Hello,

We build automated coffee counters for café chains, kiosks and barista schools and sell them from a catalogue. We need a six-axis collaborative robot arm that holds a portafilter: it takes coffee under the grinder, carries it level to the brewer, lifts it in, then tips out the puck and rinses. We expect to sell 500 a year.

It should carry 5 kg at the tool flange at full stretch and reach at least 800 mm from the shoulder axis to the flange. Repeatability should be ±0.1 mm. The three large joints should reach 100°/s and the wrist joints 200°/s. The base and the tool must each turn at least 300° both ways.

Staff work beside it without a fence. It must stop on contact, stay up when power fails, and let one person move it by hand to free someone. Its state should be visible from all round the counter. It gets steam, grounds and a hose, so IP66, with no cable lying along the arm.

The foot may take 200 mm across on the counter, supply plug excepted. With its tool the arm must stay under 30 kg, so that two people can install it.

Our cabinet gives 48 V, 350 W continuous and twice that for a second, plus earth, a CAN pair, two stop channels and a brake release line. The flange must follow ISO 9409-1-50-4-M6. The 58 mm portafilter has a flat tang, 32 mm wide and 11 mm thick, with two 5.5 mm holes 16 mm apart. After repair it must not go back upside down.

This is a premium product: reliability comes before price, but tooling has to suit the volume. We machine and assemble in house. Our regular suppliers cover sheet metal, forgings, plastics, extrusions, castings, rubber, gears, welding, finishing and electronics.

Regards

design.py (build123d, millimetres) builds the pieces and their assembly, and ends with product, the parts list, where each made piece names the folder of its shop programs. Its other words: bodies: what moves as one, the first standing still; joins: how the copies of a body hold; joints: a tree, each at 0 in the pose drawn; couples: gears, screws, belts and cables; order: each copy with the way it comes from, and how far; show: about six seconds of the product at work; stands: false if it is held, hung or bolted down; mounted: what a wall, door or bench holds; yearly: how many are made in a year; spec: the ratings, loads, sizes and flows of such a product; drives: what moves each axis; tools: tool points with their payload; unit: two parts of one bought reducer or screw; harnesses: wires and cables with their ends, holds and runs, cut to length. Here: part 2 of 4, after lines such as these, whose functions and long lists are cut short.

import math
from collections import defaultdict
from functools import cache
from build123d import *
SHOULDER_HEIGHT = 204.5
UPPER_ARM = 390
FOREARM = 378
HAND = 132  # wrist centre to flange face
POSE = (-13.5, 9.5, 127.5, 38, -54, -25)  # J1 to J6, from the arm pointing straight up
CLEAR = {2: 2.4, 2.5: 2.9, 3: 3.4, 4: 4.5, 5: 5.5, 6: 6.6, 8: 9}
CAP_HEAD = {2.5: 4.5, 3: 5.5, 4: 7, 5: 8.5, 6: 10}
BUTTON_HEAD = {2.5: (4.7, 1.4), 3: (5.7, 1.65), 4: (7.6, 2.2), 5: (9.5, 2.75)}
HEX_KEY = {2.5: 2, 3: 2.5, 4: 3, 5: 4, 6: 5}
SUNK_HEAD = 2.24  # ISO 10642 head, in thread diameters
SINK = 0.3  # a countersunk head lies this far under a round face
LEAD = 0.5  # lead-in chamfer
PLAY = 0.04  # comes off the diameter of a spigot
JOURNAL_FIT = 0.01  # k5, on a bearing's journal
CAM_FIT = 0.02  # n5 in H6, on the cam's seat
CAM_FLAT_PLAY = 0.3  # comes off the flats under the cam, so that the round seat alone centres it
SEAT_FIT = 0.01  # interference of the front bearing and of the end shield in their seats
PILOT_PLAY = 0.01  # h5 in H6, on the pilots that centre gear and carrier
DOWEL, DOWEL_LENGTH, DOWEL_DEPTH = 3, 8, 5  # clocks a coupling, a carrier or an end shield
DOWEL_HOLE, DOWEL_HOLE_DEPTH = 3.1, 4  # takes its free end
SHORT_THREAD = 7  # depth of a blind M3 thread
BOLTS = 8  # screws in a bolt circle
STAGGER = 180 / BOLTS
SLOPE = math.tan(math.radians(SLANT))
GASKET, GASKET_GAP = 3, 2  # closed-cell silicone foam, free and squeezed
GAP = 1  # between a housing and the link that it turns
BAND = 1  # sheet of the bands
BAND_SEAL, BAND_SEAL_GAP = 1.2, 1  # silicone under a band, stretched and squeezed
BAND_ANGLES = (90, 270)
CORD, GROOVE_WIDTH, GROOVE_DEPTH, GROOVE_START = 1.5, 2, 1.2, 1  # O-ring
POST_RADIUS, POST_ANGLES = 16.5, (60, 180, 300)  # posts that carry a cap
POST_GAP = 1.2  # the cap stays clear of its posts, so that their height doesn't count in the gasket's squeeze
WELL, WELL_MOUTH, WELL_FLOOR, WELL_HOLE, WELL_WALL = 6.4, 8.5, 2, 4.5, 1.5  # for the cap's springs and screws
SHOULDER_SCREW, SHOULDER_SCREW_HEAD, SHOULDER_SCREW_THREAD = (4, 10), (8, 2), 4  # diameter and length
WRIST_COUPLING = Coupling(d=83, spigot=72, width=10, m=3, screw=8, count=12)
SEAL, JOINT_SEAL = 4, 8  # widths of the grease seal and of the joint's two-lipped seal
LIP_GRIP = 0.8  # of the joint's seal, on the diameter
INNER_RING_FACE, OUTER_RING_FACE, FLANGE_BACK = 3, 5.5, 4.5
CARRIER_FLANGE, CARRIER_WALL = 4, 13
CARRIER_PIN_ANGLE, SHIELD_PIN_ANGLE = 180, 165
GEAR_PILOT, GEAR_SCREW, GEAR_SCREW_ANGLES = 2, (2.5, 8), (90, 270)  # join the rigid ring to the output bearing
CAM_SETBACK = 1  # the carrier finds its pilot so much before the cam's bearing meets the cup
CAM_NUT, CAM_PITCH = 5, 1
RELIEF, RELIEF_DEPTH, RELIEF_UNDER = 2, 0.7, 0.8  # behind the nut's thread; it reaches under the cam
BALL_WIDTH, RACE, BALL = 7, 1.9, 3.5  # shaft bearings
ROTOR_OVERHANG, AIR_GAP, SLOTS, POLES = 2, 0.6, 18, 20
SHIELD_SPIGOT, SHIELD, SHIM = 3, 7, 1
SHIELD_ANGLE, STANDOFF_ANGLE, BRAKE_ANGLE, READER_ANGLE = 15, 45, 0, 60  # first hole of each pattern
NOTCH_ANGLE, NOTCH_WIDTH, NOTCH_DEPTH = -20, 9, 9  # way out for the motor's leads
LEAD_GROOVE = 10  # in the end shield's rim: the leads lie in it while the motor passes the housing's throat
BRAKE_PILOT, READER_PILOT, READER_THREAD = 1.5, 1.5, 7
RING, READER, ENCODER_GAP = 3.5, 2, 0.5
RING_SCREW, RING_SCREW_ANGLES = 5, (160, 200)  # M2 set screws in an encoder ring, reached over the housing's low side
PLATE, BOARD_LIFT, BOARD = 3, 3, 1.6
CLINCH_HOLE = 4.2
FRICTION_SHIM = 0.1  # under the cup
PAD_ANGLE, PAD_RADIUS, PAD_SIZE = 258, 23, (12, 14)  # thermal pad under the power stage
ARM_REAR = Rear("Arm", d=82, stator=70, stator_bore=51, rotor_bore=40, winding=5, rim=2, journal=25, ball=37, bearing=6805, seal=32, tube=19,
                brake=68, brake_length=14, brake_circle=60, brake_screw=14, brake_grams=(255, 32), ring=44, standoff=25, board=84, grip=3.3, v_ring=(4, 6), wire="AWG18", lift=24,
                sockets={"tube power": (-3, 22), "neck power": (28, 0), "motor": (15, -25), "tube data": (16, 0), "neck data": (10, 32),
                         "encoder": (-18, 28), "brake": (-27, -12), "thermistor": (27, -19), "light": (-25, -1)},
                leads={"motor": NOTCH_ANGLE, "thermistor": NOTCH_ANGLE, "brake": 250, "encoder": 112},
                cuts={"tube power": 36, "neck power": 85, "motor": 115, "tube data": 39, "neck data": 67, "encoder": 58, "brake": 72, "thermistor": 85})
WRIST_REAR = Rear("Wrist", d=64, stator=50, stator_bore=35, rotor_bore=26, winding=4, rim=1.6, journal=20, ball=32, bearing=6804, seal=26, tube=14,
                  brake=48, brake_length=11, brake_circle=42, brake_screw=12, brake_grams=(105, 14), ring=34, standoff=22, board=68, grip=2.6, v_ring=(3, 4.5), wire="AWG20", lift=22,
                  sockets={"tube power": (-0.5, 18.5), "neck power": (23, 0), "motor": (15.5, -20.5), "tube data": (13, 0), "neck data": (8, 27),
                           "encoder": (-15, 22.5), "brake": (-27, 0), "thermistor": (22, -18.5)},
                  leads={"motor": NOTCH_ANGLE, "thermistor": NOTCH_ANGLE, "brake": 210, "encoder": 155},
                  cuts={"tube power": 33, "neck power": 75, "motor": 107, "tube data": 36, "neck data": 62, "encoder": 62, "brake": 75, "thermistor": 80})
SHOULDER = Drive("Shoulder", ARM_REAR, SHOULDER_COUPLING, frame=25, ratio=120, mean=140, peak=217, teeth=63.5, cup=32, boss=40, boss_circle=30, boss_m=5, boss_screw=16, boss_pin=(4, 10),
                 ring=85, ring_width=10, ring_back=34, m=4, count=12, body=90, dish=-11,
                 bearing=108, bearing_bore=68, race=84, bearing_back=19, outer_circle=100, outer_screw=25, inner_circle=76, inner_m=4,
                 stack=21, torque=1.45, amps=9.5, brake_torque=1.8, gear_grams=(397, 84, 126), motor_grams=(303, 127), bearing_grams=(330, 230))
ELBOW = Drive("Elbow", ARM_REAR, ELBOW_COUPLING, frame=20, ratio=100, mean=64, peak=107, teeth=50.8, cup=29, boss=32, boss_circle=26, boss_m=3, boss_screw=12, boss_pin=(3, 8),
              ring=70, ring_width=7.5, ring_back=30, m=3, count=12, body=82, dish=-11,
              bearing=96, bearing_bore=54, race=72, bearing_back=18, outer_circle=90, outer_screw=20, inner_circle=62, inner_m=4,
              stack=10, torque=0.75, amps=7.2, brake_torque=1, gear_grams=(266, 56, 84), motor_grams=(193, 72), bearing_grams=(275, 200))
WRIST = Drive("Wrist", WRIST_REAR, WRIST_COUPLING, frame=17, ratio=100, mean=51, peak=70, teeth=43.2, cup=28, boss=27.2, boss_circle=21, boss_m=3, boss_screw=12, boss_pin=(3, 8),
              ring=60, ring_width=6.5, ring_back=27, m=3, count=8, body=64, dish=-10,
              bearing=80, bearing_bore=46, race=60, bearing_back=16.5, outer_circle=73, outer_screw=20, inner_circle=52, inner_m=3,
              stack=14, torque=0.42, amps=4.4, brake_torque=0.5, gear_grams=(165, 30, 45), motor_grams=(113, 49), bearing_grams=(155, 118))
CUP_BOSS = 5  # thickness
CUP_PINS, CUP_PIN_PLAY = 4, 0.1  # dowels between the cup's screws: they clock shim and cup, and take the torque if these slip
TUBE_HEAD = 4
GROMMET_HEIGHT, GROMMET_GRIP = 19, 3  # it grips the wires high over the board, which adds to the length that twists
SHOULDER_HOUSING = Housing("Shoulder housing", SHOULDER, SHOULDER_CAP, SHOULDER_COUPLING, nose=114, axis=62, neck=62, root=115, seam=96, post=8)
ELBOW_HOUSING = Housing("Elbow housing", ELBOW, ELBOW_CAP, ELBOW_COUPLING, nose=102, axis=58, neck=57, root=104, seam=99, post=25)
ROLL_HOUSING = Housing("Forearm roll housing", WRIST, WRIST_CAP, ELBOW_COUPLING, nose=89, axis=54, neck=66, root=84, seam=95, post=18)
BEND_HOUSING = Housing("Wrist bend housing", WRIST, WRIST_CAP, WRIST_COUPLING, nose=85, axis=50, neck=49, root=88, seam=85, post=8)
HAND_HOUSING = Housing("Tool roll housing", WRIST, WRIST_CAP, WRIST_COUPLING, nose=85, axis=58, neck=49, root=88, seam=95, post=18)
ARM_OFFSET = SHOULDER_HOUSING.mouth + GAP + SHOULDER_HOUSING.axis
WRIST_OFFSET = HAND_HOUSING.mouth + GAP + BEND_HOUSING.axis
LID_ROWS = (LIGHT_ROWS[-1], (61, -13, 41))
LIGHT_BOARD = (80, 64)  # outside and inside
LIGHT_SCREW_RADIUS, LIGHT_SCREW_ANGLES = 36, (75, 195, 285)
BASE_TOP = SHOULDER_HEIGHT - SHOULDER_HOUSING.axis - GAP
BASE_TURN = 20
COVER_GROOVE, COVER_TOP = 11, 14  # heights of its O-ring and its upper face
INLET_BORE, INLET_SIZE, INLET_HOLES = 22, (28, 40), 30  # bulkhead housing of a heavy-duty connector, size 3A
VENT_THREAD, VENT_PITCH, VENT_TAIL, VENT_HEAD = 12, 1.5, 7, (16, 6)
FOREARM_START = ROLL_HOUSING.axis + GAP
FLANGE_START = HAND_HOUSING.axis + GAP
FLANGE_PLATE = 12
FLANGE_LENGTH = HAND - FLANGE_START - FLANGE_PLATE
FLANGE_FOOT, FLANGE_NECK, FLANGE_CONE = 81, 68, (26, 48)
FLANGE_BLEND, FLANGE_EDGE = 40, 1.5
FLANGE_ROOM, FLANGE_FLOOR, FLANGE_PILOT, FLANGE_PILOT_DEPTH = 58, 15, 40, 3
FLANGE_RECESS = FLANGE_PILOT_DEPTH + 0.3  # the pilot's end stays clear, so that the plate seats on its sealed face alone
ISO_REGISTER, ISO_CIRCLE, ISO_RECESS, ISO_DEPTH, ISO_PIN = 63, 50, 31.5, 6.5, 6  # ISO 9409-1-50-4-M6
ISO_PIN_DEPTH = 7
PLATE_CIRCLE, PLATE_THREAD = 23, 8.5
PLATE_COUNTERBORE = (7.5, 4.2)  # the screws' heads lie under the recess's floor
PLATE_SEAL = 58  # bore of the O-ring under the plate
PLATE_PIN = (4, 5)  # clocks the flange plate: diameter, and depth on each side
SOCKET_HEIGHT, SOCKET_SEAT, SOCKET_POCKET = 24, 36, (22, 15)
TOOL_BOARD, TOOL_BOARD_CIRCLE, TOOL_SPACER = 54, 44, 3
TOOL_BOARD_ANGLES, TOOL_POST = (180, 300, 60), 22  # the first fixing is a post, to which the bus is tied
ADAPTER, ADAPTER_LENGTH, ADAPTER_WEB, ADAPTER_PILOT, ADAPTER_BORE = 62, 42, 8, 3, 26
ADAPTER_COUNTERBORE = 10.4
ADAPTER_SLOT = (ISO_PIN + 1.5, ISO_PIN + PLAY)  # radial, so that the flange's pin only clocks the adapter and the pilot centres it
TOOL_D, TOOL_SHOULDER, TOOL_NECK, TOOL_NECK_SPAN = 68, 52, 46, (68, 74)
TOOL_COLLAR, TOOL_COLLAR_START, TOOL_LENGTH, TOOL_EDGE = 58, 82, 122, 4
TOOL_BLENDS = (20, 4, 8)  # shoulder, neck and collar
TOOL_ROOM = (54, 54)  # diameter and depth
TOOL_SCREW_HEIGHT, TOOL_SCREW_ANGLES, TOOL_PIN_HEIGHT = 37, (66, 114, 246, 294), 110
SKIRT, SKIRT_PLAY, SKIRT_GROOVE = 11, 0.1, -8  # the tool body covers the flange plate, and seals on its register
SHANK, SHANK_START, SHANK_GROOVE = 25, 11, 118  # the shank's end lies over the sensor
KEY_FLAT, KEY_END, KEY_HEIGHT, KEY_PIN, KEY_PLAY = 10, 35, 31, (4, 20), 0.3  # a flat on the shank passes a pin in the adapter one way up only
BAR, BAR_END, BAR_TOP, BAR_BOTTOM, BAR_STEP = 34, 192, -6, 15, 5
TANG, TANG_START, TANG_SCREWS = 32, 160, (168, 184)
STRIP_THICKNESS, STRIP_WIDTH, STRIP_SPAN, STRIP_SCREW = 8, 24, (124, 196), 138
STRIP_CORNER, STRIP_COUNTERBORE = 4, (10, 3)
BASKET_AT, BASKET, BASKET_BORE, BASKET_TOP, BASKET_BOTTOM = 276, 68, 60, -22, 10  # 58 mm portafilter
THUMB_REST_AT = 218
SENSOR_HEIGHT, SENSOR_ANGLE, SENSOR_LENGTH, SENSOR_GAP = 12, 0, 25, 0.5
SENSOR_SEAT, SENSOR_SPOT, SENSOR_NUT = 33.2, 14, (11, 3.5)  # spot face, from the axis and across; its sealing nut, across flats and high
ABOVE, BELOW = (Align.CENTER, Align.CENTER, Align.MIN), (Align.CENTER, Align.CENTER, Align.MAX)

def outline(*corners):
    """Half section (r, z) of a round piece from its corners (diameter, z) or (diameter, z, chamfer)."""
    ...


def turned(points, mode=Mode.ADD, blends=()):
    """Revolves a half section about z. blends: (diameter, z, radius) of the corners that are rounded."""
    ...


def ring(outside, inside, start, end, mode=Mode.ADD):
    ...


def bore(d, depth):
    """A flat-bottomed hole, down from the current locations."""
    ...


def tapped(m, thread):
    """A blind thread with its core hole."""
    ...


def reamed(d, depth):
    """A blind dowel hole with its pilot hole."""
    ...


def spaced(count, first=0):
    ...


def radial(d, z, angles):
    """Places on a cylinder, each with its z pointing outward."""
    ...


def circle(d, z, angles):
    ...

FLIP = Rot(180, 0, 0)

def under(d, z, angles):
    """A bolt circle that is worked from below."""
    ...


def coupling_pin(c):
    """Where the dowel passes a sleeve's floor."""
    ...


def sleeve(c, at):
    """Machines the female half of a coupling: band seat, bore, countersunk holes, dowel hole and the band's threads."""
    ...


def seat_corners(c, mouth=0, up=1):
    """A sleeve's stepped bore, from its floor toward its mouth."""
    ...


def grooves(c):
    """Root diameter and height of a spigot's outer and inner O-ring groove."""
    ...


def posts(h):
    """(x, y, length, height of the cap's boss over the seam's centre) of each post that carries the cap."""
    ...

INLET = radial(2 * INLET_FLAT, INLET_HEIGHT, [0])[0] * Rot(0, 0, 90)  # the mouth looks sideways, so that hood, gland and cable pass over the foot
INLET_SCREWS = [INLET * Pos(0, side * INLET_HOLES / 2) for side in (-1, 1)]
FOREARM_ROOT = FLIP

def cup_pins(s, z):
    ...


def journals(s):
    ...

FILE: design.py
def shaft_outline(s, stock=0):
    """stock: on the seats that are ground."""
    r = s.rear
    (a, b), (c, d) = journals(s)
    cam, journal, shoulder, seat = r.nose + CAM_FIT + stock, r.journal + JOURNAL_FIT + stock, r.journal + 3, r.rotor_bore - PLAY
    start, end, tail = s.stack_front - ROTOR_OVERHANG, s.stack_back + ROTOR_OVERHANG, s.motor_ring + RING
    return outline((r.shaft_bore, s.shaft_front, 0.3), (r.nose, s.shaft_front, RELIEF_DEPTH), (r.nose, s.cam_seat - 1), (cam, s.cam_seat - LEAD),
                   (cam, a), (journal, a, 0.2), (journal, b), (shoulder, b), (shoulder, b + 1),
                   (r.rotor_bore + 3, b + 1), (r.rotor_bore + 3, start), (seat, start), (seat, end, LEAD), (shoulder, end), (shoulder, c), (journal, c), (journal, d, 0.3),
                   (r.nose - PLAY, d), (r.nose - PLAY, s.motor_ring, 0.3), (r.ring_seat - PLAY, s.motor_ring), (r.ring_seat - PLAY, tail, 0.3), (r.shaft_bore, tail))


def flats(s):
    """From and to along z, and the width across: where cam and brake disc slide on."""
    return (s.shaft_front, s.ring_back, s.rear.flats - CAM_FLAT_PLAY), (s.shield + BRAKE_PILOT + 1, s.motor_ring, s.rear.flats - PLAY)


def motor_shaft(s):
    with BuildPart() as part:
        turned(shaft_outline(s))
        ring(s.rear.journal, s.rear.nose - 2 * RELIEF_DEPTH, s.cam_seat - RELIEF, s.cam_seat, Mode.SUBTRACT)
        for start, end, across in flats(s):
            with Locations(*circle(across, start, spaced(2))):
                Box(3, s.rear.nose, end - start, align=(Align.MIN, Align.CENTER, Align.MIN), mode=Mode.SUBTRACT)
    return part.part


def make_shoulder_motor_shaft():
    return motor_shaft(SHOULDER)


def make_elbow_motor_shaft():
    return motor_shaft(ELBOW)


def make_wrist_motor_shaft():
    return motor_shaft(WRIST)


def cam_nut(r):
    """Clamps the cam against the shaft's shoulder; the V-ring runs on its face."""
    with BuildPart() as part:
        with BuildSketch():
            RegularPolygon(r.nut / 2, 6, major_radius=False)
            Circle(r.nose / 2, mode=Mode.SUBTRACT)
        extrude(amount=CAM_NUT)
    return part.part


def make_arm_cam_nut():
    return cam_nut(ARM_REAR)


def make_wrist_cam_nut():
    return cam_nut(WRIST_REAR)


def shield_outline(r):
    floor, top = BALL_WIDTH + SHIM - SHIELD_SPIGOT, SHIELD + BRAKE_PILOT
    return outline((r.ball, -SHIELD_SPIGOT, LEAD), (r.register + SEAT_FIT, -SHIELD_SPIGOT, LEAD), (r.register + SEAT_FIT, 0), (r.d, 0, 0.3), (r.d, SHIELD, 0.3),
                   (r.ball - PLAY, SHIELD), (r.ball - PLAY, top, 0.3), (r.journal + 3, top, 0.3), (r.journal + 3, floor), (r.ball, floor))


def end_shield(r):
    """Its screws draw it into the carrier's register; screws in the standoffs' threads jack it out."""
    with BuildPart() as part:
        turned(shield_outline(r))
        with Locations(*circle(r.circle, SHIELD, spaced(4, SHIELD_ANGLE))):
            bore(CLEAR[3], SHIELD)
        with Locations(*circle(r.circle, SHIELD, [SHIELD_PIN_ANGLE])):
            bore(DOWEL_HOLE, SHIELD)
        with Locations(*circle(r.circle, SHIELD, spaced(4, STANDOFF_ANGLE)), *circle(r.brake_circle, SHIELD, spaced(3, BRAKE_ANGLE))):  # M3
            bore(3, SHIELD + SHIELD_SPIGOT)
        with Locations(*circle(r.d, SHIELD, [NOTCH_ANGLE])):
            bore(LEAD_GROOVE, SHIELD)
    return part.part


def make_arm_end_shield():
    return end_shield(ARM_REAR)


def make_wrist_end_shield():
    return end_shield(WRIST_REAR)


def rear_plate(r):
    """Carries the tube's bush and the board, and spreads the board's heat."""
    with BuildPart() as part:
        with BuildSketch():
            Circle(r.board / 2)
            Circle(r.bush / 2, mode=Mode.SUBTRACT)
            with PolarLocations(r.circle / 2, 4, STANDOFF_ANGLE):
                Circle(CLEAR[3] / 2, mode=Mode.SUBTRACT)
            with Locations(*circle(2 * POST_RADIUS, 0, POST_ANGLES)):
                Circle(CLINCH_HOLE / 2, mode=Mode.SUBTRACT)
        extrude(amount=PLATE)
    return part.part


def make_arm_rear_plate():
    return rear_plate(ARM_REAR)


def make_wrist_rear_plate():
    return rear_plate(WRIST_REAR)


def round_board(outside, inside, screws, hole):
    with BuildPart() as part:
        with BuildSketch():
            Circle(outside / 2)
            if inside:
                Circle(inside / 2, mode=Mode.SUBTRACT)
            with Locations(*screws):
                Circle(hole / 2, mode=Mode.SUBTRACT)
        extrude(amount=BOARD)
    return part.part


def make_arm_drive_board():
    return round_board(ARM_REAR.board, ARM_REAR.tube_bore, circle(2 * POST_RADIUS, 0, POST_ANGLES), 3.2)


def make_wrist_drive_board():
    return round_board(WRIST_REAR.board, WRIST_REAR.tube_bore, circle(2 * POST_RADIUS, 0, POST_ANGLES), 3.2)


def make_light_board():
    return round_board(*LIGHT_BOARD, circle(2 * LIGHT_SCREW_RADIUS, 0, LIGHT_SCREW_ANGLES), CLEAR[2])


def make_tool_board():
    return round_board(TOOL_BOARD, 0, circle(TOOL_BOARD_CIRCLE, 0, TOOL_BOARD_ANGLES), 3.2)


def make_thermal_pad():
    with BuildPart() as pad:
        with BuildSketch():
            RectangleRounded(*PAD_SIZE, 2)
        extrude(amount=BOARD_LIFT + 0.5)
    return pad.part


# ================================================================ tool flange and tool
def flange_body_outline():
    c, floor = WRIST_COUPLING, FLANGE_LENGTH - FLANGE_FLOOR
    pilot = FLANGE_LENGTH - FLANGE_RECESS
    return outline((c.spigot, 0, LEAD), (c.sleeve, 0), (c.sleeve, c.width), (FLANGE_FOOT + 1, c.width), (FLANGE_FOOT, FLANGE_CONE[0]), (FLANGE_NECK, FLANGE_CONE[1]),
                   (FLANGE_NECK, FLANGE_LENGTH), (FLANGE_PILOT, FLANGE_LENGTH, LEAD), (FLANGE_PILOT, pilot), (0, pilot),
                   (0, floor), (FLANGE_ROOM, floor), (FLANGE_ROOM, c.depth), *seat_corners(c, up=-1))


FLANGE_BLENDS = ((FLANGE_FOOT, FLANGE_CONE[0], FLANGE_BLEND), (FLANGE_NECK, FLANGE_CONE[1], FLANGE_BLEND), (FLANGE_NECK, FLANGE_LENGTH, FLANGE_EDGE))
SOCKET = radial(2 * SOCKET_SEAT, SOCKET_HEIGHT, [0])[0]


def make_flange_body():
    with BuildPart() as part:
        turned(flange_body_outline(), blends=FLANGE_BLENDS)
        sleeve(WRIST_COUPLING, FLIP)
        ring(PLATE_SEAL + CORD + GROOVE_WIDTH, PLATE_SEAL + CORD - GROOVE_WIDTH, FLANGE_LENGTH - GROOVE_DEPTH, FLANGE_LENGTH, Mode.SUBTRACT)
        with Locations(*circle(PLATE_CIRCLE, FLANGE_LENGTH - FLANGE_RECESS, spaced(BOLTS, STAGGER))):
            tapped(4, PLATE_THREAD)
        with Locations(*circle(ISO_CIRCLE, FLANGE_LENGTH, [0])):
            reamed(*PLATE_PIN)
        with Locations(*under(TOOL_BOARD_CIRCLE, FLANGE_LENGTH - FLANGE_FLOOR, TOOL_BOARD_ANGLES)):
            tapped(3, SHORT_THREAD)
        with BuildSketch(Plane(SOCKET)):
            SlotOverall(*SOCKET_POCKET, rotation=90)
        extrude(amount=8, mode=Mode.SUBTRACT)
        with Locations(SOCKET):  # M8 x 1
            bore(8, 9)
    return part.part


def flange_plate_outline():
    return outline((0, -FLANGE_PILOT_DEPTH), (FLANGE_PILOT - PLAY, -FLANGE_PILOT_DEPTH, LEAD), (FLANGE_PILOT - PLAY, 0), (ISO_REGISTER, 0, 0.3), (ISO_REGISTER, FLANGE_PLATE, LEAD),
                   (ISO_RECESS, FLANGE_PLATE, LEAD), (ISO_RECESS, FLANGE_PLATE - ISO_DEPTH), (0, FLANGE_PLATE - ISO_DEPTH))


def make_flange_plate():
    """ISO 9409-1-50-4-M6."""
    with BuildPart() as part:
        turned(flange_plate_outline())
        with Locations(*circle(ISO_CIRCLE, FLANGE_PLATE, spaced(4, 45))):  # M6
            bore(6, FLANGE_PLATE)
        with Locations(*circle(ISO_CIRCLE, FLANGE_PLATE, [180])):
            reamed(ISO_PIN, ISO_PIN_DEPTH)
        with Locations(*under(ISO_CIRCLE, 0, [0])):
            reamed(PLATE_PIN[0], PLATE_PIN[1] + 1)
        with Locations(*circle(PLATE_CIRCLE, FLANGE_PLATE - ISO_DEPTH, spaced(BOLTS, STAGGER))):
            bore(CLEAR[4], FLANGE_PLATE)
            bore(*PLATE_COUNTERBORE)
    return part.part


def adapter_outline():
    return outline((ADAPTER_BORE, -ADAPTER_PILOT), (ISO_RECESS - PLAY, -ADAPTER_PILOT, LEAD), (ISO_RECESS - PLAY, 0), (ADAPTER - PLAY, 0, LEAD),
                   (ADAPTER - PLAY, ADAPTER_LENGTH, LEAD), (ADAPTER_BORE, ADAPTER_LENGTH, LEAD))


def make_tool_adapter():
    """Mates with ISO 9409-1-50-4-M6."""
    with BuildPart() as part:
        turned(adapter_outline())
        with Locations(*circle(ISO_CIRCLE, ADAPTER_LENGTH, spaced(4, 45))):
            bore(CLEAR[6], ADAPTER_LENGTH)
            bore(ADAPTER_COUNTERBORE, ADAPTER_LENGTH - ADAPTER_WEB)
        with BuildSketch():
            with Locations((-ISO_CIRCLE / 2, 0)):
                SlotOverall(*ADAPTER_SLOT)
        extrude(amount=ISO_PIN_DEPTH, mode=Mode.SUBTRACT)
        with Locations(*radial(ADAPTER, TOOL_SCREW_HEIGHT, TOOL_SCREW_ANGLES)):
            tapped(3, SHORT_THREAD)
        with Locations(*radial(ADAPTER, SENSOR_HEIGHT, [SENSOR_ANGLE])):  # M8 x 1
            bore(8, ADAPTER / 2)
        with Locations(*radial(ADAPTER, KEY_HEIGHT, [180])):
            bore(KEY_PIN[0], ADAPTER / 2)
    return part.part


def tool_body_outline():
    (room, depth), skirt = TOOL_ROOM, ISO_REGISTER + SKIRT_PLAY
    return outline((ADAPTER, 2), (skirt, 1), (skirt, -SKIRT, LEAD), (TOOL_D, -SKIRT, 1), (TOOL_D, TOOL_SHOULDER), (TOOL_NECK, TOOL_NECK_SPAN[0]), (TOOL_NECK, TOOL_NECK_SPAN[1]),
                   (TOOL_COLLAR, TOOL_COLLAR_START), (TOOL_COLLAR, TOOL_LENGTH), (SHANK, TOOL_LENGTH, 1), (SHANK, depth), (room, depth),
                   (room, ADAPTER_LENGTH), (ADAPTER, ADAPTER_LENGTH))


TOOL_WAIST = ((TOOL_D, TOOL_SHOULDER, TOOL_BLENDS[0]), *((TOOL_NECK, z, TOOL_BLENDS[1]) for z in TOOL_NECK_SPAN), (TOOL_COLLAR, TOOL_COLLAR_START, TOOL_BLENDS[2]))
TOOL_END = (TOOL_COLLAR, TOOL_LENGTH, TOOL_EDGE)


def make_tool_body():
    with BuildPart() as part:
        turned(tool_body_outline(), blends=(*TOOL_WAIST, TOOL_END))
        ring(ISO_REGISTER + 2 * GROOVE_DEPTH, ADAPTER, SKIRT_GROOVE - GROOVE_WIDTH / 2, SKIRT_GROOVE + GROOVE_WIDTH / 2, Mode.SUBTRACT)
        with Locations(*radial(TOOL_D, TOOL_SCREW_HEIGHT, TOOL_SCREW_ANGLES)):
            bore(CLEAR[3], 5)
        with Locations(*radial(TOOL_COLLAR, TOOL_PIN_HEIGHT, spaced(2, 90))):  # M6 set screws
            bore(6, TOOL_COLLAR / 2)
        with Locations(*radial(TOOL_D, SENSOR_HEIGHT, [SENSOR_ANGLE])):
            bore(CLEAR[8], 5)
            bore(SENSOR_SPOT, TOOL_D / 2 - SENSOR_SEAT)
    return part.part


def holder_outline():
    return outline((0, SHANK_START), (SHANK - PLAY, SHANK_START, LEAD), (SHANK - PLAY, TOOL_LENGTH), (BAR, TOOL_LENGTH, LEAD), (BAR, BAR_END, 1), (0, BAR_END))


SHANK_FLAT = (11, 10)  # from the axis, and length: seats of the set screws
SHANK_SEAL = SHANK - 2 * GROOVE_DEPTH


def make_holder():
    with BuildPart() as part:
        turned(holder_outline())
        ring(BAR, SHANK_SEAL, SHANK_GROOVE - GROOVE_WIDTH / 2, SHANK_GROOVE + GROOVE_WIDTH / 2, Mode.SUBTRACT)
        with Locations((-KEY_FLAT, 0, KEY_END)):
            Box(SHANK, SHANK, KEY_END, align=(Align.MAX, Align.CENTER, Align.MAX), mode=Mode.SUBTRACT)
        for x, start, side in ((BAR_TOP, TOOL_LENGTH, Align.MAX), (BAR_STEP, TANG_START, Align.MAX), (BAR_BOTTOM, TOOL_LENGTH, Align.MIN)):
            with Locations((x, 0, start)):
                Box(BAR, BAR, BAR_END, align=(side, Align.CENTER, Align.MIN), mode=Mode.SUBTRACT)
        with Locations(*radial(2 * SHANK_FLAT[0], TOOL_PIN_HEIGHT, spaced(2, 90))):
            Box(SHANK_FLAT[1], SHANK, 3, align=ABOVE, mode=Mode.SUBTRACT)
        with Locations(*[radial(2 * BAR_BOTTOM, z, [0])[0] for z in (STRIP_SCREW, *TANG_SCREWS)]):  # M5
            bore(5, BAR)
    return part.part


def make_clamp_strip():
    """Drawn flat: x runs along the tool."""
    with BuildPart() as part:
        with BuildSketch():
            with Locations((sum(STRIP_SPAN) / 2, 0)):
                RectangleRounded(STRIP_SPAN[1] - STRIP_SPAN[0], STRIP_WIDTH, STRIP_CORNER)
        extrude(amount=STRIP_THICKNESS)
        with Locations(*[(z, 0, STRIP_THICKNESS) for z in (STRIP_SCREW, *TANG_SCREWS)]):
            bore(CLEAR[5], STRIP_THICKNESS)
            bore(*STRIP_COUNTERBORE)
    return part.part


# ================================================================ bought parts
def hex_socket(key, top, depth):
    with BuildSketch(Plane.XY.offset(top)) as hexagon:
        RegularPolygon(key / 2, 6, major_radius=False)
    extrude(hexagon.sketch, amount=-depth, mode=Mode.SUBTRACT)


def make_cap_screw(m, length):
    with BuildPart() as screw:
        turned(outline((0, -length), (m, -length, 0.3), (m, 0), (CAP_HEAD[m], 0), (CAP_HEAD[m], m, 0.3), (0, m)))
        hex_socket(HEX_KEY[m], m, 0.55 * m)
    return screw.part


def make_button_screw(m, length):
    d, high = BUTTON_HEAD[m]
    with BuildPart() as screw:
        with BuildSketch(Plane.XZ):
            with BuildLine():
                Polyline((0.45 * m, high), (0, high), (0, -length), (m / 2, -length), (m / 2, 0), (d / 2, 0), (d / 2, 0.25))
                RadiusArc((d / 2, 0.25), (0.45 * m, high), -m)
            make_face()
        revolve(axis=Axis.Z)
        hex_socket(0.6 * m, high, 0.7 * high)
    return screw.part


def make_sunk_screw(m, length):
    with BuildPart() as screw:
        turned(outline((0, -length), (m, -length, 0.3), (m, (1 - SUNK_HEAD) * m / 2), (SUNK_HEAD * m, 0), (0, 0)))
        hex_socket(HEX_KEY[m] - 0.5, 0, 0.4 * m)
    return screw.part


def make_shoulder_screw():
    (d, length), (head, high) = SHOULDER_SCREW, SHOULDER_SCREW_HEAD
    with BuildPart() as screw:
        turned(outline((0, -SHOULDER_SCREW_THREAD), (3, -SHOULDER_SCREW_THREAD, 0.3), (3, 0), (d, 0), (d, length), (head, length), (head, length + high, 0.3), (0, length + high)))
        hex_socket(2, length + high, 1.5)
    return screw.part


def make_set_screw(m, length):
    with BuildPart() as screw:
        turned(outline((0, -length), (m, -length, m / 6), (m, 0, m / 15), (0, 0)))
        hex_socket(m / 2, 0, m / 2)
    return screw.part


def make_tapping_screw():
    with BuildPart() as screw:
        turned(outline((0, -6.5), (2.2, -6.5, 0.6), (2.2, 0), (4, 0), (4, 1.6, 0.6), (0, 1.6)))
    return screw.part


def make_dowel(d, length):
    with BuildPart() as pin:
        turned(outline((0, 0), (d, 0, 0.3), (d, length, 0.3), (0, length)))
    return pin.part


STUD, LONG_STUD = 6, 10  # male thread of a standoff


def standoff_thread(length):
    return min(length - 1, 8)


def make_standoff(length, stud=STUD):
    with BuildPart() as post:
        with BuildSketch():
            RegularPolygon(2.5, 6, major_radius=False, rotation=30)
        extrude(amount=length)
        Cylinder(1.5, stud, align=BELOW)
        with Locations((0, 0, length)):
            bore(3, standoff_thread(length))
    return post.part


def plain_ring(outside, inside, length):
    with BuildPart() as part:
        ring(outside, inside, 0, length)
    return part.part


def ball_row(r, play=0, mode=Mode.ADD):
    """The balls as one ring"""
    with Locations((0, 0, BALL_WIDTH / 2)):
        Torus((r.journal + r.ball) / 4, BALL / 2 + play, mode=mode)


def make_ball_inner_ring(r):
    with BuildPart() as part:
        ring(r.journal + 2 * RACE, r.journal, 0, BALL_WIDTH)
        ball_row(r, PLAY, Mode.SUBTRACT)
    return part.part


def make_ball_outer_ring(r):
    """With the balls and shields, which lie back from its faces."""
    inside, race = r.journal + 2 * RACE + 0.2, r.ball - 2 * RACE
    with BuildPart() as part:
        turned(outline((inside, 0.3), (race, 0.3), (race, 0), (r.ball, 0), (r.ball, BALL_WIDTH), (race, BALL_WIDTH), (race, BALL_WIDTH - 0.3), (inside, BALL_WIDTH - 0.3)))
        ball_row(r)
    return part.part


def make_bearing_shim(r):
    """Bears on the outer ring alone, and takes the cam's thrust."""
    return plain_ring(r.ball - 0.2, r.ball - 5, SHIM)


def make_friction_shim(s):
    with BuildPart() as part:
        ring(s.boss, s.rear.hub + 0.5, 0, FRICTION_SHIM)
        with Locations(*under(s.boss_circle, 0, spaced(BOLTS))):
            bore(CLEAR[s.boss_m], FRICTION_SHIM)
        with Locations(*cup_pins(s, FRICTION_SHIM)):
            bore(CLEAR[s.pin], FRICTION_SHIM)
    return part.part


def make_tube_seal(r):
    """A V-ring: it grips the tube, and its lip runs on the cam nut's face at z = 0, which keeps the grease from the brake."""
    section, width = r.v_ring
    d = r.tube + 2 * section
    with BuildPart() as part:
        turned(outline((r.tube - 1, -width), (d, -width), (d, -width / 2.5), (r.tube + 2, -width / 2.5), (d + 3, -0.2), (d + 2, 0.2), (r.tube - 1, -width / 3)))
    return part.part


def encoder_ring(r, seat):
    """The magnetic track is on its face; two set screws hold it, so that it comes off for service."""
    with BuildPart() as part:
        ring(r.ring, seat, 0, RING)
        with Locations(*radial(r.ring, RING / 2, RING_SCREW_ANGLES)):
            bore(2, (r.ring - seat) / 2 + 1)
    return part.part


def make_motor_encoder_ring(r):
    return encoder_ring(r, r.ring_seat)


def make_output_encoder_ring(r):
    return encoder_ring(r, r.tube_tail)


def make_clinch_standoff():
    return plain_ring(CLINCH_HOLE, 3, PLATE + BOARD_LIFT)  # without the toothed head that sinks into the plate


def make_spacer():
    return plain_ring(6, 3.2, TOOL_SPACER)


def make_o_ring(inside):
    with BuildPart() as part:
        Torus((inside + CORD) / 2, CORD / 2)
    return part.part


def make_joint_seal(s):
    """Two lips back to back: a jet or suction closes the outer one, and the inner one keeps the grease. It stops on the output bearing."""
    case, heel, lip, middle, reach = s.bearing - 2, s.track + 1.2, s.track - LIP_GRIP, 3.6, 2.6
    with BuildPart() as part:
        turned(outline((s.bearing, 0), (s.bearing, JOINT_SEAL, 0.3), (case, JOINT_SEAL), (case, middle + 0.6), (case - 2, middle + 0.6), (heel, middle + reach + 0.6), (lip, middle + reach),
                       (heel, middle), (lip, middle - reach), (heel, middle - reach - 0.6), (case - 2, middle - 0.6), (case, middle - 0.6), (case, 0)))
    return part.part


def make_grease_seal(r):
    shaft, outside = r.journal, r.seal
    with BuildPart() as part:
        turned(outline((shaft + 1.5, 0), (outside, 0), (outside, SEAL), (outside - 2, SEAL), (outside - 2, 1), (shaft + 3, 1), (shaft + 1.6, SEAL - 0.5), (shaft - 0.3, SEAL - 1)))
    return part.part


def make_band_seal(c):
    """An endless band, stretched over a coupling's screws."""
    inside = c.sleeve + BAND_SEAL_GAP - BAND_SEAL
    with BuildPart() as part:  # drawn as stretched; free, it is 15% smaller
        ring(inside + 2 * BAND_SEAL, inside, -c.width, 0)
        with Locations(*radial(c.d, -c.width / 2, BAND_ANGLES)):
            bore(2.2, 2 * (BAND + BAND_SEAL))
    return part.part


def make_bush(r):
    with BuildPart() as part:
        turned(outline((r.tube_tail, 0), (r.bush, 0, 0.3), (r.bush, PLATE), (r.bush + 4, PLATE), (r.bush + 4, PLATE + 1), (r.tube_tail, PLATE + 1)))
    return part.part


def make_grommet(r):
    """Closes round the wires after their plugs have passed the board."""
    hole, lip, top = r.tube_bore, r.tube_bore + 2.5, BOARD + GROMMET_HEIGHT
    with BuildPart() as part:  # without its slit
        turned(outline((hole - 3, -1.5), (lip, -1.5, 0.6), (lip, 0), (hole, 0), (hole, BOARD), (lip, BOARD), (r.grip + 7, top, 1.5), (r.grip, top),
                       (r.grip, top - GROMMET_GRIP), (r.grip + 3.5, top - GROMMET_GRIP - 1)))
    return part.part


def make_roller_outer_ring(s):
    floor = s.bearing_back - GEAR_PILOT - 0.3
    with BuildPart() as part:
        turned(outline((s.race + 0.2, OUTER_RING_FACE), (s.pilot, OUTER_RING_FACE), (s.pilot, JOINT_SEAL), (s.bearing, JOINT_SEAL), (s.bearing, s.bearing_back, LEAD),
                       (s.pilot, s.bearing_back, LEAD), (s.pilot, floor), (s.race + 0.2, floor)))
        for m, spots in outer_ring_threads(s):
            with Locations(*spots):
                bore(m, s.bearing_back - JOINT_SEAL)
    return part.part


def outer_ring_threads(s):
    return (s.m, circle(s.outer_circle, s.bearing_back, s.angles)), (GEAR_SCREW[0], circle(s.gear_circle, s.bearing_back, GEAR_SCREW_ANGLES))


ROLLER_THREAD = 9


def make_roller_inner_ring(s):
    with BuildPart() as part:
        turned(outline((s.bearing_bore, INNER_RING_FACE), (s.race, INNER_RING_FACE, LEAD), (s.race, s.bearing_back), (s.bearing_bore, s.bearing_back)))
        with Locations(*under(s.inner_circle, INNER_RING_FACE, spaced(BOLTS))):
            bore(s.inner_m, ROLLER_THREAD)
    return part.part


def make_circular_spline(s):
    """The flanged rigid ring of a gear unit: it is centred in the output bearing, and centres the motor."""
    nose, pilot, flange, rim, m = s.bearing_back - GEAR_PILOT, s.pilot - PILOT_PLAY, s.bearing - 0.3, s.ring - PILOT_PLAY, GEAR_SCREW[0]
    with BuildPart() as part:  # two teeth more than the cup, drawn as a smooth bore
        turned(outline((s.teeth + 0.1, s.ring_front), (s.teeth + 6, s.bearing_back + 1), (s.race + 3, s.bearing_back + 1), (s.race + 3, nose), (pilot, nose, 0.3), (pilot, s.bearing_back),
                       (flange, s.bearing_back, 0.3), (flange, s.ring_front, 0.3), (rim, s.ring_front), (rim, s.ring_back, 0.3), (s.teeth + 0.1, s.ring_back)))
        with Locations(*circle(s.outer_circle, s.ring_front, s.angles)):
            bore(CLEAR[s.m], s.ring_front - s.bearing_back)
        with Locations(*circle(s.outer_circle, s.ring_front, [CARRIER_PIN_ANGLE])):
            bore(DOWEL_HOLE, s.ring_front - s.bearing_back)
        with Locations(*circle(s.gear_circle, s.ring_front, GEAR_SCREW_ANGLES)):
            CounterSinkHole(CLEAR[m] / 2, SUNK_HEAD * m / 2 + SINK, s.ring_front - s.bearing_back, 90)
    return part.part


def make_flexspline(s):
    d, z, pilot = s.teeth - 0.4, s.cup_face, s.rear.hub
    with BuildPart() as part:  # twice as many teeth as the ratio, drawn as a smooth rim
        turned(outline((pilot, z), (s.boss, z), (s.boss, z + 0.6), (d - 0.8, z + 0.6, 2), (d - 0.8, s.ring_front - 1), (d, s.ring_front), (d, s.ring_back, 0.3),
                       (d - 2, s.ring_back, 0.3), (d - 2, z + 1.2, 1.7), (s.boss, z + 1.2), (s.boss, z + CUP_BOSS), (pilot, z + CUP_BOSS)))
        with Locations(*under(s.boss_circle, z, spaced(BOLTS))):
            bore(CLEAR[s.boss_m], CUP_BOSS)
        with Locations(*cup_pins(s, z + CUP_BOSS)):
            bore(s.pin + CUP_PIN_PLAY, CUP_BOSS)
    return part.part

def double_d(r, start, end):
    """The bore with two flats that takes the motor shaft."""
    with BuildSketch(Plane.XY.offset(start)) as section:
        Circle(r.nose / 2)
        Rectangle(r.flats, r.nose + 1, mode=Mode.INTERSECT)
    extrude(section.sketch, amount=end - start, mode=Mode.SUBTRACT)


def make_wave_generator(s):
    d, track = s.teeth - 2.8, 0.82 * s.teeth
    with BuildPart() as part:  # oval cam in its thin ball bearing, drawn round
        turned(outline((s.rear.shaft_bore, s.ring_front), (track, s.ring_front), (track, s.ring_front + CAM_SETBACK), (d, s.ring_front + CAM_SETBACK, 0.6),
                       (d, s.ring_back), (s.rear.shaft_bore, s.ring_back)))
        ring(track + 3, track - 3, s.ring_front, s.ring_front + 2, Mode.SUBTRACT)
        ring(track + 3, track - 3, s.ring_back - 2, s.ring_back, Mode.SUBTRACT)
        double_d(s.rear, s.ring_front, s.ring_back)
    return part.part


def make_stator(s):
    r = s.rear
    outer, inner = r.stator - 2 * r.rim, r.stator_bore + 2.6
    with BuildPart() as part:
        turned(outline((r.stator_bore, 0), (inner, 0), (inner, -r.winding, 1), (outer, -r.winding, 1), (outer, 0), (r.stator, 0), (r.stator, s.stack),
                       (outer, s.stack), (outer, s.stack + r.winding, 1), (inner, s.stack + r.winding, 1), (inner, s.stack), (r.stator_bore, s.stack)))
        with PolarLocations(r.stator_bore / 2, SLOTS):
            Box(2.4, 1.2, s.stack, align=ABOVE, mode=Mode.SUBTRACT)
    return part.part


def make_rotor(s):
    r = s.rear
    with BuildPart() as part:
        ring(r.stator_bore - 2 * AIR_GAP, r.rotor_bore, -ROTOR_OVERHANG, s.stack + ROTOR_OVERHANG)
        with PolarLocations(r.stator_bore / 2 - AIR_GAP, POLES):  # between the magnets
            Box(3, 0.5, 4 * s.stack, mode=Mode.SUBTRACT)
    return part.part


def brake_disc(r):
    """Diameter of the friction disc, and from and to along z."""
    return r.brake_circle - 8, r.brake_length - 4, r.brake_length - 2


def brake_seat(r):
    """Height of the magnet's face, on which the brake's screws bear."""
    return r.brake_length - 6


def make_brake_body(r):
    """Centred on the end shield; its rim centres the encoder reader."""
    d, start, end = brake_disc(r)
    with BuildPart() as part:
        ring(r.brake, r.nose + 6, 0, r.brake_length)
        ring(r.ball, r.nose, 0, BRAKE_PILOT + 0.3, Mode.SUBTRACT)
        ring(r.brake + 1, r.brake - 2 - PLAY, r.brake_length - READER_PILOT - 0.3, r.brake_length, Mode.SUBTRACT)
        ring(d + 1, r.nose, start - 0.1, end + 0.1, Mode.SUBTRACT)
        ring(r.brake + 1, r.brake - 1, brake_seat(r), brake_seat(r) + 0.4, Mode.SUBTRACT)  # air gap of the armature
        with Locations(*circle(r.brake_circle, brake_seat(r), spaced(3, BRAKE_ANGLE))):
            bore(CLEAR[3], r.brake_length)
            Cylinder(3.2, r.brake_length, align=ABOVE, mode=Mode.SUBTRACT)
        with Locations(*circle(r.brake_circle, r.brake_length, spaced(3, READER_ANGLE))):
            bore(2.5, READER_THREAD)
    return part.part


def make_brake_disc(r):
    d, start, end = brake_disc(r)
    with BuildPart() as part:
        ring(r.nose + 5, r.shaft_bore, BRAKE_PILOT + 1, r.brake_length - 1)
        ring(d, r.shaft_bore, start, end)
        double_d(r, 0, r.brake_length)
    return part.part


READER_HEIGHT = RING + READER + 2 * ENCODER_GAP


def make_encoder_reader(r):
    """In an aluminium frame; reads the motor's ring on one side and the output's ring on the other."""
    with BuildPart() as part:
        turned(outline((r.ring + 3, 0), (r.brake - 2, 0), (r.brake - 2, -READER_PILOT, 0.3), (r.brake, -READER_PILOT), (r.brake, READER_HEIGHT), (r.tube + 2, READER_HEIGHT),
                       (r.tube + 2, READER_HEIGHT - READER), (r.ring + 3, READER_HEIGHT - READER)))
        with Locations(*under(r.brake_circle, 0, spaced(3, READER_ANGLE))):
            bore(CLEAR[2.5], READER_HEIGHT)
    return part.part


INLET_FLANGE, INLET_REACH, INLET_BODY, INLET_DROP, INLET_TAIL = 4, 32, 24, 32, 8


def make_base_connector():
    """Angled bulkhead housing, size 3A, with its gasket and insert: its flange lies on z = 0 and its mouth looks along +x."""
    with BuildPart() as part:
        with BuildSketch(Plane.XZ):
            half, knee = INLET_BODY / 2, INLET_REACH - INLET_BODY
            Polygon((-half, 0), (half, 0), (half, knee), (INLET_DROP, knee), (INLET_DROP, INLET_REACH), (-half, INLET_REACH), align=None)
        extrude(amount=half, both=True)
        fillet(part.edges().filter_by(Axis.Y).group_by(Axis.Z)[-1].sort_by(Axis.X)[0], 16)
        with BuildSketch():
            RectangleRounded(*INLET_SIZE, 5)
            with GridLocations(0, INLET_HOLES, 1, 2):
                Circle(1.65, mode=Mode.SUBTRACT)
        extrude(amount=INLET_FLANGE)
        Cylinder(INLET_BORE / 2 - 0.5, INLET_TAIL, align=BELOW)
        with Locations(Pos(INLET_DROP - 16, 0, INLET_REACH - half) * Rot(90, 0, 0)):  # pivots of the locking lever
            Cylinder(2.5, INLET_BODY + 7)
        with Locations((INLET_DROP - 10, 0, INLET_REACH - half + 5)):  # locking lever
            Box(18, INLET_BODY + 3, 18)
        with Locations((INLET_DROP, 0, INLET_REACH - half)):
            Box(24, 21, 21, mode=Mode.SUBTRACT)
    return part.part


def make_vent():
    """Its membrane lets the arm breathe, so that it draws no water in as it cools."""
    flats, high = VENT_HEAD
    with BuildPart() as part:
        with BuildSketch():
            RegularPolygon(flats / 2, 6, major_radius=False)
        extrude(amount=high / 2)
        turned(outline((VENT_THREAD / 2, -VENT_TAIL), (VENT_THREAD, -VENT_TAIL, LEAD), (VENT_THREAD, high / 2), (flats - 1, high / 2), (flats - 1, high, 1), (0, high),
                       (0, 0), (VENT_THREAD / 2, 0)))
    return part.part


SOCKET_NOSE, SOCKET_TAIL = 8, 9


def make_tool_socket():
    """Threaded all along, so that its key can be turned toward the tool before the nut locks it."""
    with BuildPart() as part:
        turned(outline((0, -SOCKET_TAIL), (8, -SOCKET_TAIL, 0.3), (8, SOCKET_NOSE, 0.3), (0, SOCKET_NOSE)))
    return part.part


PLUG_START, PLUG_BEND, PLUG_REACH = 3.5, 14, 18


def make_tool_plug():
    """Angled M8 plug with its coupling nut; its lead leaves along -x."""
    with BuildPart() as part:
        turned(outline((0, SOCKET_NOSE), (8, SOCKET_NOSE), (8, PLUG_START), (10, PLUG_START), (10, PLUG_BEND + 5, 2), (0, PLUG_BEND + 5)))
        with Locations(Pos(0, 0, PLUG_BEND) * Rot(0, -90, 0)):
            Cone(4.5, 3, PLUG_REACH, align=ABOVE)
    return part.part


def make_holder_sensor():
    with BuildPart() as part:
        turned(outline((0, 0), (8, 0, 0.3), (8, SENSOR_LENGTH, 1), (0, SENSOR_LENGTH)))
    return part.part


def make_lock_nut(flats, high):
    with BuildPart() as part:
        with BuildSketch():
            RegularPolygon(flats / 2, 6, major_radius=False)
            Circle(4, mode=Mode.SUBTRACT)
        extrude(amount=high)
    return part.part


def make_portafilter():
    """Drawn upright: x runs along the tool, z = 0 is the tool's axis."""
    top, bottom = -BASKET_TOP, -BASKET_BOTTOM
    with BuildPart() as bowl:
        turned(outline((0, bottom - 34), (7, bottom - 34), (11, bottom - 14), (11, bottom), (BASKET - 4, bottom, 5), (BASKET, top - 12), (BASKET + 4, top - 12, 1),
                       (BASKET + 4, top - 8), (BASKET + 1, top - 8), (BASKET + 1, top - 6), (BASKET + 4, top - 6), (BASKET + 4, top),
                       (BASKET_BORE, top), (BASKET_BORE - 4, bottom + 4, 4), (0, bottom + 4)))
        with BuildSketch(Plane.XY.offset(bottom)):  # the spout's hexagon
            RegularPolygon(9.5, 6, major_radius=False)
        extrude(amount=-14)
        with Locations(*circle(BASKET + 6, top - 8, spaced(2, 90))):  # lugs
            Box(8, 22, 5, align=ABOVE)
    with BuildPart() as part:
        with Locations((BASKET_AT, 0, 0)):
            add(bowl.part)
        with Locations((TANG_START, 0, -BAR_STEP)):
            Box(BASKET_AT - BASKET_BORE / 2 - TANG_START, TANG, BAR_STEP - BAR_TOP, align=(Align.MIN, Align.CENTER, Align.MIN))
        with BuildSketch(Plane.YZ.offset(BAR_END + 1)):
            with Locations((0, -BAR_TOP - 9)):
                RectangleRounded(BAR, 18, 3)
        extrude(amount=BASKET_AT - BASKET / 2 - BAR_END - 2)
        with Locations((THUMB_REST_AT, 0, -BAR_TOP)):
            Cone(BAR / 2 - 2, BAR / 4, 5, align=ABOVE)
        with Locations(*[(z, 0, -BAR_TOP) for z in TANG_SCREWS]):
            bore(CLEAR[5], BAR)
    return part.part


# ================================================================ where the pieces go, and in which order
def frame(origin, x, z):
    return Plane(origin, x_dir=x, z_dir=z).location


def point(at, x=0, y=0, z=0):
    return [round(v, 4) for v in (at * Pos(x, y, z)).position]


def way(at, x=0, y=0, z=0):
    return [round(v, 6) for v in (at * Pos(x, y, z)).position - at.position]


SHOULDER_FRAME = Pos(0, 0, SHOULDER_HEIGHT) * Rot(0, 0, POSE[0])
ARM_FRAME = SHOULDER_FRAME * Rot(0, POSE[1], 0)
ELBOW_FRAME = ARM_FRAME * Pos(0, 0, UPPER_ARM) * Rot(0, POSE[2], 0)
FOREARM_FRAME = ELBOW_FRAME * Rot(0, 0, POSE[3])
WRIST_FRAME = FOREARM_FRAME * Pos(0, 0, FOREARM) * Rot(0, POSE[4], 0)
FLANGE_FRAME = WRIST_FRAME * Rot(0, 0, POSE[5])
AXES = [(SHOULDER_FRAME, (0, 0, 1)), (ARM_FRAME, (0, 1, 0)), (ELBOW_FRAME, (0, 1, 0)), (FOREARM_FRAME, (0, 0, 1)), (WRIST_FRAME, (0, 1, 0)), (FLANGE_FRAME, (0, 0, 1))]
LINKS = ["base", "shoulder", "upper arm", "elbow", "forearm", "wrist", "flange"]

AT_BASE = Rot(0, 0, BASE_TURN)
AT_COVER = AT_BASE * Pos(0, 0, COVER_TOP)
AT_UPPER_ARM = ARM_FRAME * frame((0, ARM_OFFSET, SHOULDER_HOUSING.mouth), (0, 1, 0), (0, 0, 1))
AT_FOREARM = FOREARM_FRAME * frame((0, 0, FOREARM_START), (0, 1, 0), (0, 0, 1))
AT_FLANGE = FLANGE_FRAME * Pos(0, 0, FLANGE_START)
AT_TOOL = FLANGE_FRAME * Pos(0, 0, HAND)

PLACES, BODIES, JOINS = defaultdict(list), {link: [] for link in LINKS}, []


def place(piece, body, *spots):
    """Enters copies of a piece on a body, and gives their names."""
    names = [f"{piece}-{len(PLACES[piece]) + k + 1}" for k in range(len(spots))]
    PLACES[piece] += spots
    BODIES.setdefault(body, []).extend(names)
    return names


def fit(steps, piece, body, spots, come, travel=40, join=None):
    """Places copies that come in from the direction come; join: (copy, how). Gives the first copy's name."""
    names = place(piece, body, *(spots if isinstance(spots, list) else [spots]))
    steps.append({"put": names, "from": come, "travel": travel} if steps else {"put": names})
    JOINS.extend([name, *join] for name in names if join)
    return names[0]


def screws(steps, kind, m, length, body, spots, travel=40):
    """Each screw has a dry locking patch on its thread, and comes in along its own axis; those that are parallel go in one step."""
    groups = defaultdict(list)
    for spot in spots:
        groups[tuple(round(v, 5) for v in way(spot, z=1))].append(spot)
    return [fit(steps, f"{kind} screw M{m}x{length}", body, group, list(come), travel) for come, group in groups.items()][0]


def close(steps, c, at, body, band_piece):
    """Screws a coupling, seals it and covers it. The endless seal waits on the neck, and is stretched over the screws once they are in."""
    middle = -c.width / 2
    screws(steps, "Countersunk", c.m, c.screw, body, [at * p for p in radial(c.sleeve - 2 * SINK, middle, c.angles)], 14)
    steps.append({"put": place(f"{band_piece.split()[0]} band seal", body, at), "in_place": "opened"})
    for angle in BAND_ANGLES:
        half = at * Rot(0, 0, angle) * Pos(0, 0, middle)
        fit(steps, band_piece, body, half, way(half, x=1), 0.75 * c.d)
        screws(steps, "Sealing", 2.5, 5, body, [half * radial(c.d, 0, [0])[0]], 10)


def o_ring(steps, inside, at, body, come, travel=10):
    fit(steps, f"O-ring {inside:.0f}", body, at, come, travel)


def dowel(steps, body, at, holder, depth=DOWEL_DEPTH):
    """Presses a dowel so deep into the face under a place."""
    fit(steps, f"Dowel {DOWEL}x{DOWEL_LENGTH}", body, at * Pos(0, 0, -depth), way(at, z=1), 12, (holder, "press"))


def dress(steps, c, at, body):
    """Gives a spigot its O-rings."""
    for root, z in grooves(c):
        o_ring(steps, root, at * Pos(0, 0, z), body, way(at, z=-1), c.depth + z + 5)


class Joint:
    """One joint, built aside as a group. at: its housing; sleeve_at: the coupling that takes its output flange."""

    def __init__(self, name, h, at, sleeve_at, case, out):
        self.name, self.h, self.at, self.sleeve_at, self.case, self.out = name, h, at, sleeve_at, case, out
        self.spin, self.steps = f"{name} rotor", []
        s, r, steps = h.drive, h.drive.rear, self.steps
        self.back, self.front = back, front = way(at, z=1), way(at, z=-1)
        output = sleeve_at * Pos(0, 0, GAP)

        # The gear is closed in plain view, with the cup still round. The cam goes in last, turned by the free shaft, while the carrier slides on the rigid ring.
        self.gear(output)
        steps += [{"group": f"{name} motor", "steps": self.motor()}, {"put": [f"@{name} motor"], "from": back, "travel": 110}]
        self.housing = fit(steps, h.name, case, at, back, 130)
        screws(steps, "Cap", s.m, s.outer_screw, case, self.on(circle(s.outer_circle, s.head_seat, s.angles)), 110)
        fit(steps, f"{s.name} joint seal", case, at, front, 35, (self.housing, "press"))
        dress(steps, s.coupling, sleeve_at, out)

        brake = place(f"{s.name} brake body", case, self.z(s.shield)) + place(f"{s.name} brake disc", self.spin, self.z(s.shield))
        steps.append({"put": brake, "from": back, "travel": 60})
        self.brake = brake[0]
        screws(steps, "Cap", 3, r.brake_screw, case, self.on(circle(r.brake_circle, s.shield + brake_seat(r), spaced(3, BRAKE_ANGLE))), 60)
        self.encoder_ring("motor", self.spin, s.motor_ring, r.ring_seat)
        self.reader = fit(steps, f"{r.name} encoder reader", case, self.z(s.brake_back), back, 45)
        screws(steps, "Cap", 2.5, 12, case, self.on(circle(r.brake_circle, s.reader_back, spaced(3, READER_ANGLE))))
        self.encoder_ring("output", out, s.output_ring, r.tube_tail)
        self.tie_post = fit(steps, f"Standoff M3x{r.standoff}", case, self.on(circle(r.circle, s.shield, spaced(4, STANDOFF_ANGLE))), back, 60)

        self.top = steps = []  # goes on over the neck's leads, once they are laid and tied
        plate, post_spots = [], self.on(circle(2 * POST_RADIUS, s.plate, POST_ANGLES))
        sheet = fit(plate, f"{r.name} rear plate", case, self.z(s.plate), back)
        fit(plate, "Clinch standoff", case, post_spots, front, 10, (sheet, "press"))
        fit(plate, f"{r.name} tube bush", case, self.z(s.plate), back, 10, (sheet, "press"))
        steps += [{"group": f"{name} plate", "steps": plate}, {"put": [f"@{name} plate"], "from": back, "travel": 40}]
        screws(steps, "Button", 3, 8, case, self.on(circle(r.circle, s.plate + PLATE, spaced(4, STANDOFF_ANGLE))))
        fit(steps, "Thermal pad", case, self.on(circle(2 * PAD_RADIUS, s.plate + PLATE - 0.25, [PAD_ANGLE])), back, join=(sheet, "glue"))  # it is self-adhesive
        self.board = fit(steps, f"{r.name} drive board", case, self.z(s.board), back)
        for spot, (_, _, length, _) in zip(post_spots, posts(h)):
            self.last_post = fit(steps, f"Standoff M3x{length}", case, spot * Pos(0, 0, s.board_top - s.plate), back)

    def z(self, height):
        return self.at * Pos(0, 0, height)

    def on(self, spots):
        return [self.at * spot for spot in spots]

    def ball_bearing(self, steps, height):
        size = self.h.drive.rear.bearing
        rings = place(f"Bearing {size} outer ring", self.case, self.z(height)) + place(f"Bearing {size} inner ring", self.spin, self.z(height))
        steps.append({"put": rings, "from": self.back, "travel": 45})
        return rings

    def encoder_ring(self, kind, body, height, seat):
        fit(self.steps, f"{self.h.drive.rear.name} {kind} encoder ring", body, self.z(height), self.back, 45)
        screws(self.steps, "Set", 2, RING_SCREW, body, self.on(radial(seat - PLAY + 2 * RING_SCREW, height + RING / 2, RING_SCREW_ANGLES)), 15)

    def gear(self, output):
        """Output flange, tube, cup, output bearing and rigid ring."""
        s, r, steps = self.h.drive, self.h.drive.rear, self.steps
        case, out, back, front = self.case, self.out, self.back, self.front
        disc = fit(steps, f"{s.name} output flange", out, output, front)
        dowel(steps, out, self.sleeve_at * coupling_pin(s.coupling) * FLIP, disc)
        fit(steps, "Dowel {}x{}".format(*s.boss_pin), out, [output * p for p in cup_pins(s, s.cup_seat - s.pin_depth)], back, 20, (disc, "press"))
        tube = fit(steps, f"{s.name} cable tube", out, output, front, 140, (disc, "press"))
        fit(steps, f"{r.name} tube liner", out, output * Pos(0, 0, s.dish - TUBE_HEAD), front, 15, (tube, "press"))
        fit(steps, f"{s.name} friction shim", out, output * Pos(0, 0, s.cup_seat), back, 125)
        self.cup = fit(steps, f"{s.name} flexspline", out, output, back, 125)
        screws(steps, "Cap", s.boss_m, s.boss_screw, out, [output * p for p in circle(s.boss_circle, s.cup_face + CUP_BOSS, spaced(BOLTS))], 130)
        fit(steps, f"{r.name} tube seal", out, output * Pos(0, 0, s.shaft_front), back, 110, (tube, "press"))
        rings = place(f"{s.name} roller bearing outer ring", case, self.at) + place(f"{s.name} roller bearing inner ring", out, output)
        steps.append({"put": rings, "from": back, "travel": 125})
        screws(steps, "Cap", s.inner_m, 20, out, [output * p for p in under(s.inner_circle, s.dish, spaced(BOLTS))])
        fit(steps, f"{s.name} circular spline", case, self.at, back, 110)
        screws(steps, "Countersunk", *GEAR_SCREW, case, self.on(circle(s.gear_circle, s.ring_front - SINK, GEAR_SCREW_ANGLES)))

    def motor(self):
        """Carrier, motor and cam."""
        s, r, steps = self.h.drive, self.h.drive.rear, []
        case, spin, back, front = self.case, self.spin, self.back, self.front
        body = fit(steps, f"{s.name} stator carrier", case, self.at, back)
        dowel(steps, case, *self.on(circle(s.outer_circle, s.ledge, [CARRIER_PIN_ANGLE])), body, (CARRIER_FLANGE + DOWEL_LENGTH) / 2)
        dowel(steps, case, *self.on(circle(r.circle, s.end, [SHIELD_PIN_ANGLE])), body)
        first = self.ball_bearing(steps, s.wall - BALL_WIDTH)
        self.stator = fit(steps, f"{s.name} stator", case, self.z(s.stack_front), back, 40, (body, "glue"))
        rotor = []
        shaft = fit(rotor, f"{s.name} motor shaft", spin, self.at, back)
        self.rotor = fit(rotor, f"{s.name} rotor", spin, self.z(s.stack_front), back, 60, (shaft, "glue"))
        steps += [{"group": f"{self.name} shaft", "steps": rotor}, {"put": [f"@{self.name} shaft"], "from": back, "travel": 65}]
        second = self.ball_bearing(steps, s.end - SHIELD_SPIGOT)
        JOINS.extend([[first[0], body, "press"], [first[1], shaft, "press"], [second[1], shaft, "press"]])
        fit(steps, f"{r.name} bearing shim", case, self.z(s.end - SHIELD_SPIGOT + BALL_WIDTH), back)
        fit(steps, f"{r.name} end shield", case, self.z(s.end), back, join=(body, "press"))
        screws(steps, "Cap", 3, 12, case, self.on(circle(r.circle, s.shield, spaced(4, SHIELD_ANGLE))))
        # The seal follows the shaft: until then a tube through its seat backs the front bearing's inner ring against the press.
        fit(steps, f"{r.name} grease seal", case, self.z(s.ring_back + 1 + SEAL) * FLIP, front, 25, (body, "press"))
        self.cam = fit(steps, f"{s.name} wave generator", spin, self.at, front, 25, (shaft, "press"))
        fit(steps, f"{r.name} cam nut", spin, self.z(s.shaft_front), front, 15)  # with threadlocker; the shaft is held by the brake's flats
        return steps

    def mount(self, come, open_back=False):
        """open_back: a lead comes in through the neck, so plate and board go on after mounting."""
        before, after = ([], self.top) if open_back else (self.top, [])
        ORDER.extend([{"group": self.name, "steps": self.steps + before}, {"put": [f"@{self.name}"], "from": come, "travel": 25}, *after])

    @property
    def neck(self):
        return self.at * self.h.neck_plane.location

    def shut(self, cover=None):
        """Grommet, gasket, cap, springs, screws and plugs; cover: what goes on in place of the plain cap."""
        h, seam = self.h, self.z(self.h.seam)
        self.grommet = fit(ORDER, f"{h.drive.rear.name} grommet", self.case, self.z(h.drive.board), self.back, 50)
        fit(ORDER, f"{h.cap.name} gasket", self.case, self.at * h.seam_plane.location * Pos(0, 0, (GASKET_GAP - GASKET) / 2), self.back, 70)
        if cover:
            cover()
        else:
            fit(ORDER, f"{h.cap.name} cap", self.case, seam, self.back, 85)
        fit(ORDER, "Cap spring", self.case, [seam * Pos(x, y, top + WELL_FLOOR) for x, y, _, top in posts(h)], self.back, 25)
        fit(ORDER, "Shoulder screw", self.case, [seam * Pos(x, y, top - POST_GAP) for x, y, _, top in posts(h)], self.back, 30)
        rise = LID_ROWS[-1][0] if cover else h.cap.rise
        lid = "Light lid-1" if cover else f"{h.cap.name} cap-{len(PLACES[h.cap.name + ' cap'])}"
        fit(ORDER, "Screw plug", self.case, [seam * Pos(x, y, rise + x * SLOPE) for x, y, _, _ in posts(h)], self.back, 10, (lid, "press"))


J1 = Joint("J1", SHOULDER_HOUSING, SHOULDER_FRAME * frame((0, 0, -SHOULDER_HOUSING.axis), (0, 1, 0), (0, 0, 1)), AT_BASE * Pos(0, 0, BASE_TOP), "shoulder", "base")
J2 = Joint("J2", SHOULDER_HOUSING, ARM_FRAME * frame((0, ARM_OFFSET - SHOULDER_HOUSING.axis, 0), (0, 0, 1), (0, 1, 0)), J1.neck, "upper arm", "shoulder")
AT_J4 = ELBOW_FRAME * frame((0, 0, ROLL_HOUSING.axis), (0, 1, 0), (0, 0, -1))
AT_J6 = WRIST_FRAME * frame((0, 0, HAND_HOUSING.axis), (0, 1, 0), (0, 0, -1))
J3 = Joint("J3", ELBOW_HOUSING, ARM_FRAME * frame((0, ARM_OFFSET - ELBOW_HOUSING.axis, UPPER_ARM), (0, 0, -1), (0, 1, 0)), AT_J4 * ROLL_HOUSING.neck_plane.location, "upper arm", "elbow")
J4 = Joint("J4", ROLL_HOUSING, AT_J4, AT_FOREARM * FOREARM_ROOT, "elbow", "forearm")
J5 = Joint("J5", BEND_HOUSING, FOREARM_FRAME * frame((0, WRIST_OFFSET - BEND_HOUSING.axis, FOREARM), (0, 0, -1), (0, 1, 0)), AT_J6 * HAND_HOUSING.neck_plane.location, "forearm", "wrist")
J6 = Joint("J6", HAND_HOUSING, AT_J6, AT_FLANGE * FLIP, "wrist", "flange")
JOINTS = (J1, J2, J3, J4, J5, J6)
UP, DOWN, OUTWARD = [0, 0, 1], [0, 0, -1], way(AT_TOOL, z=1)

# base
ORDER = []
fit(ORDER, "Base", "base", AT_BASE, UP)
fit(ORDER, "Base connector", "base", AT_BASE * INLET, way(AT_BASE, x=1))
screws(ORDER, "Button", 3, 8, "base", [AT_BASE * p * Pos(0, 0, INLET_FLANGE) for p in INLET_SCREWS])
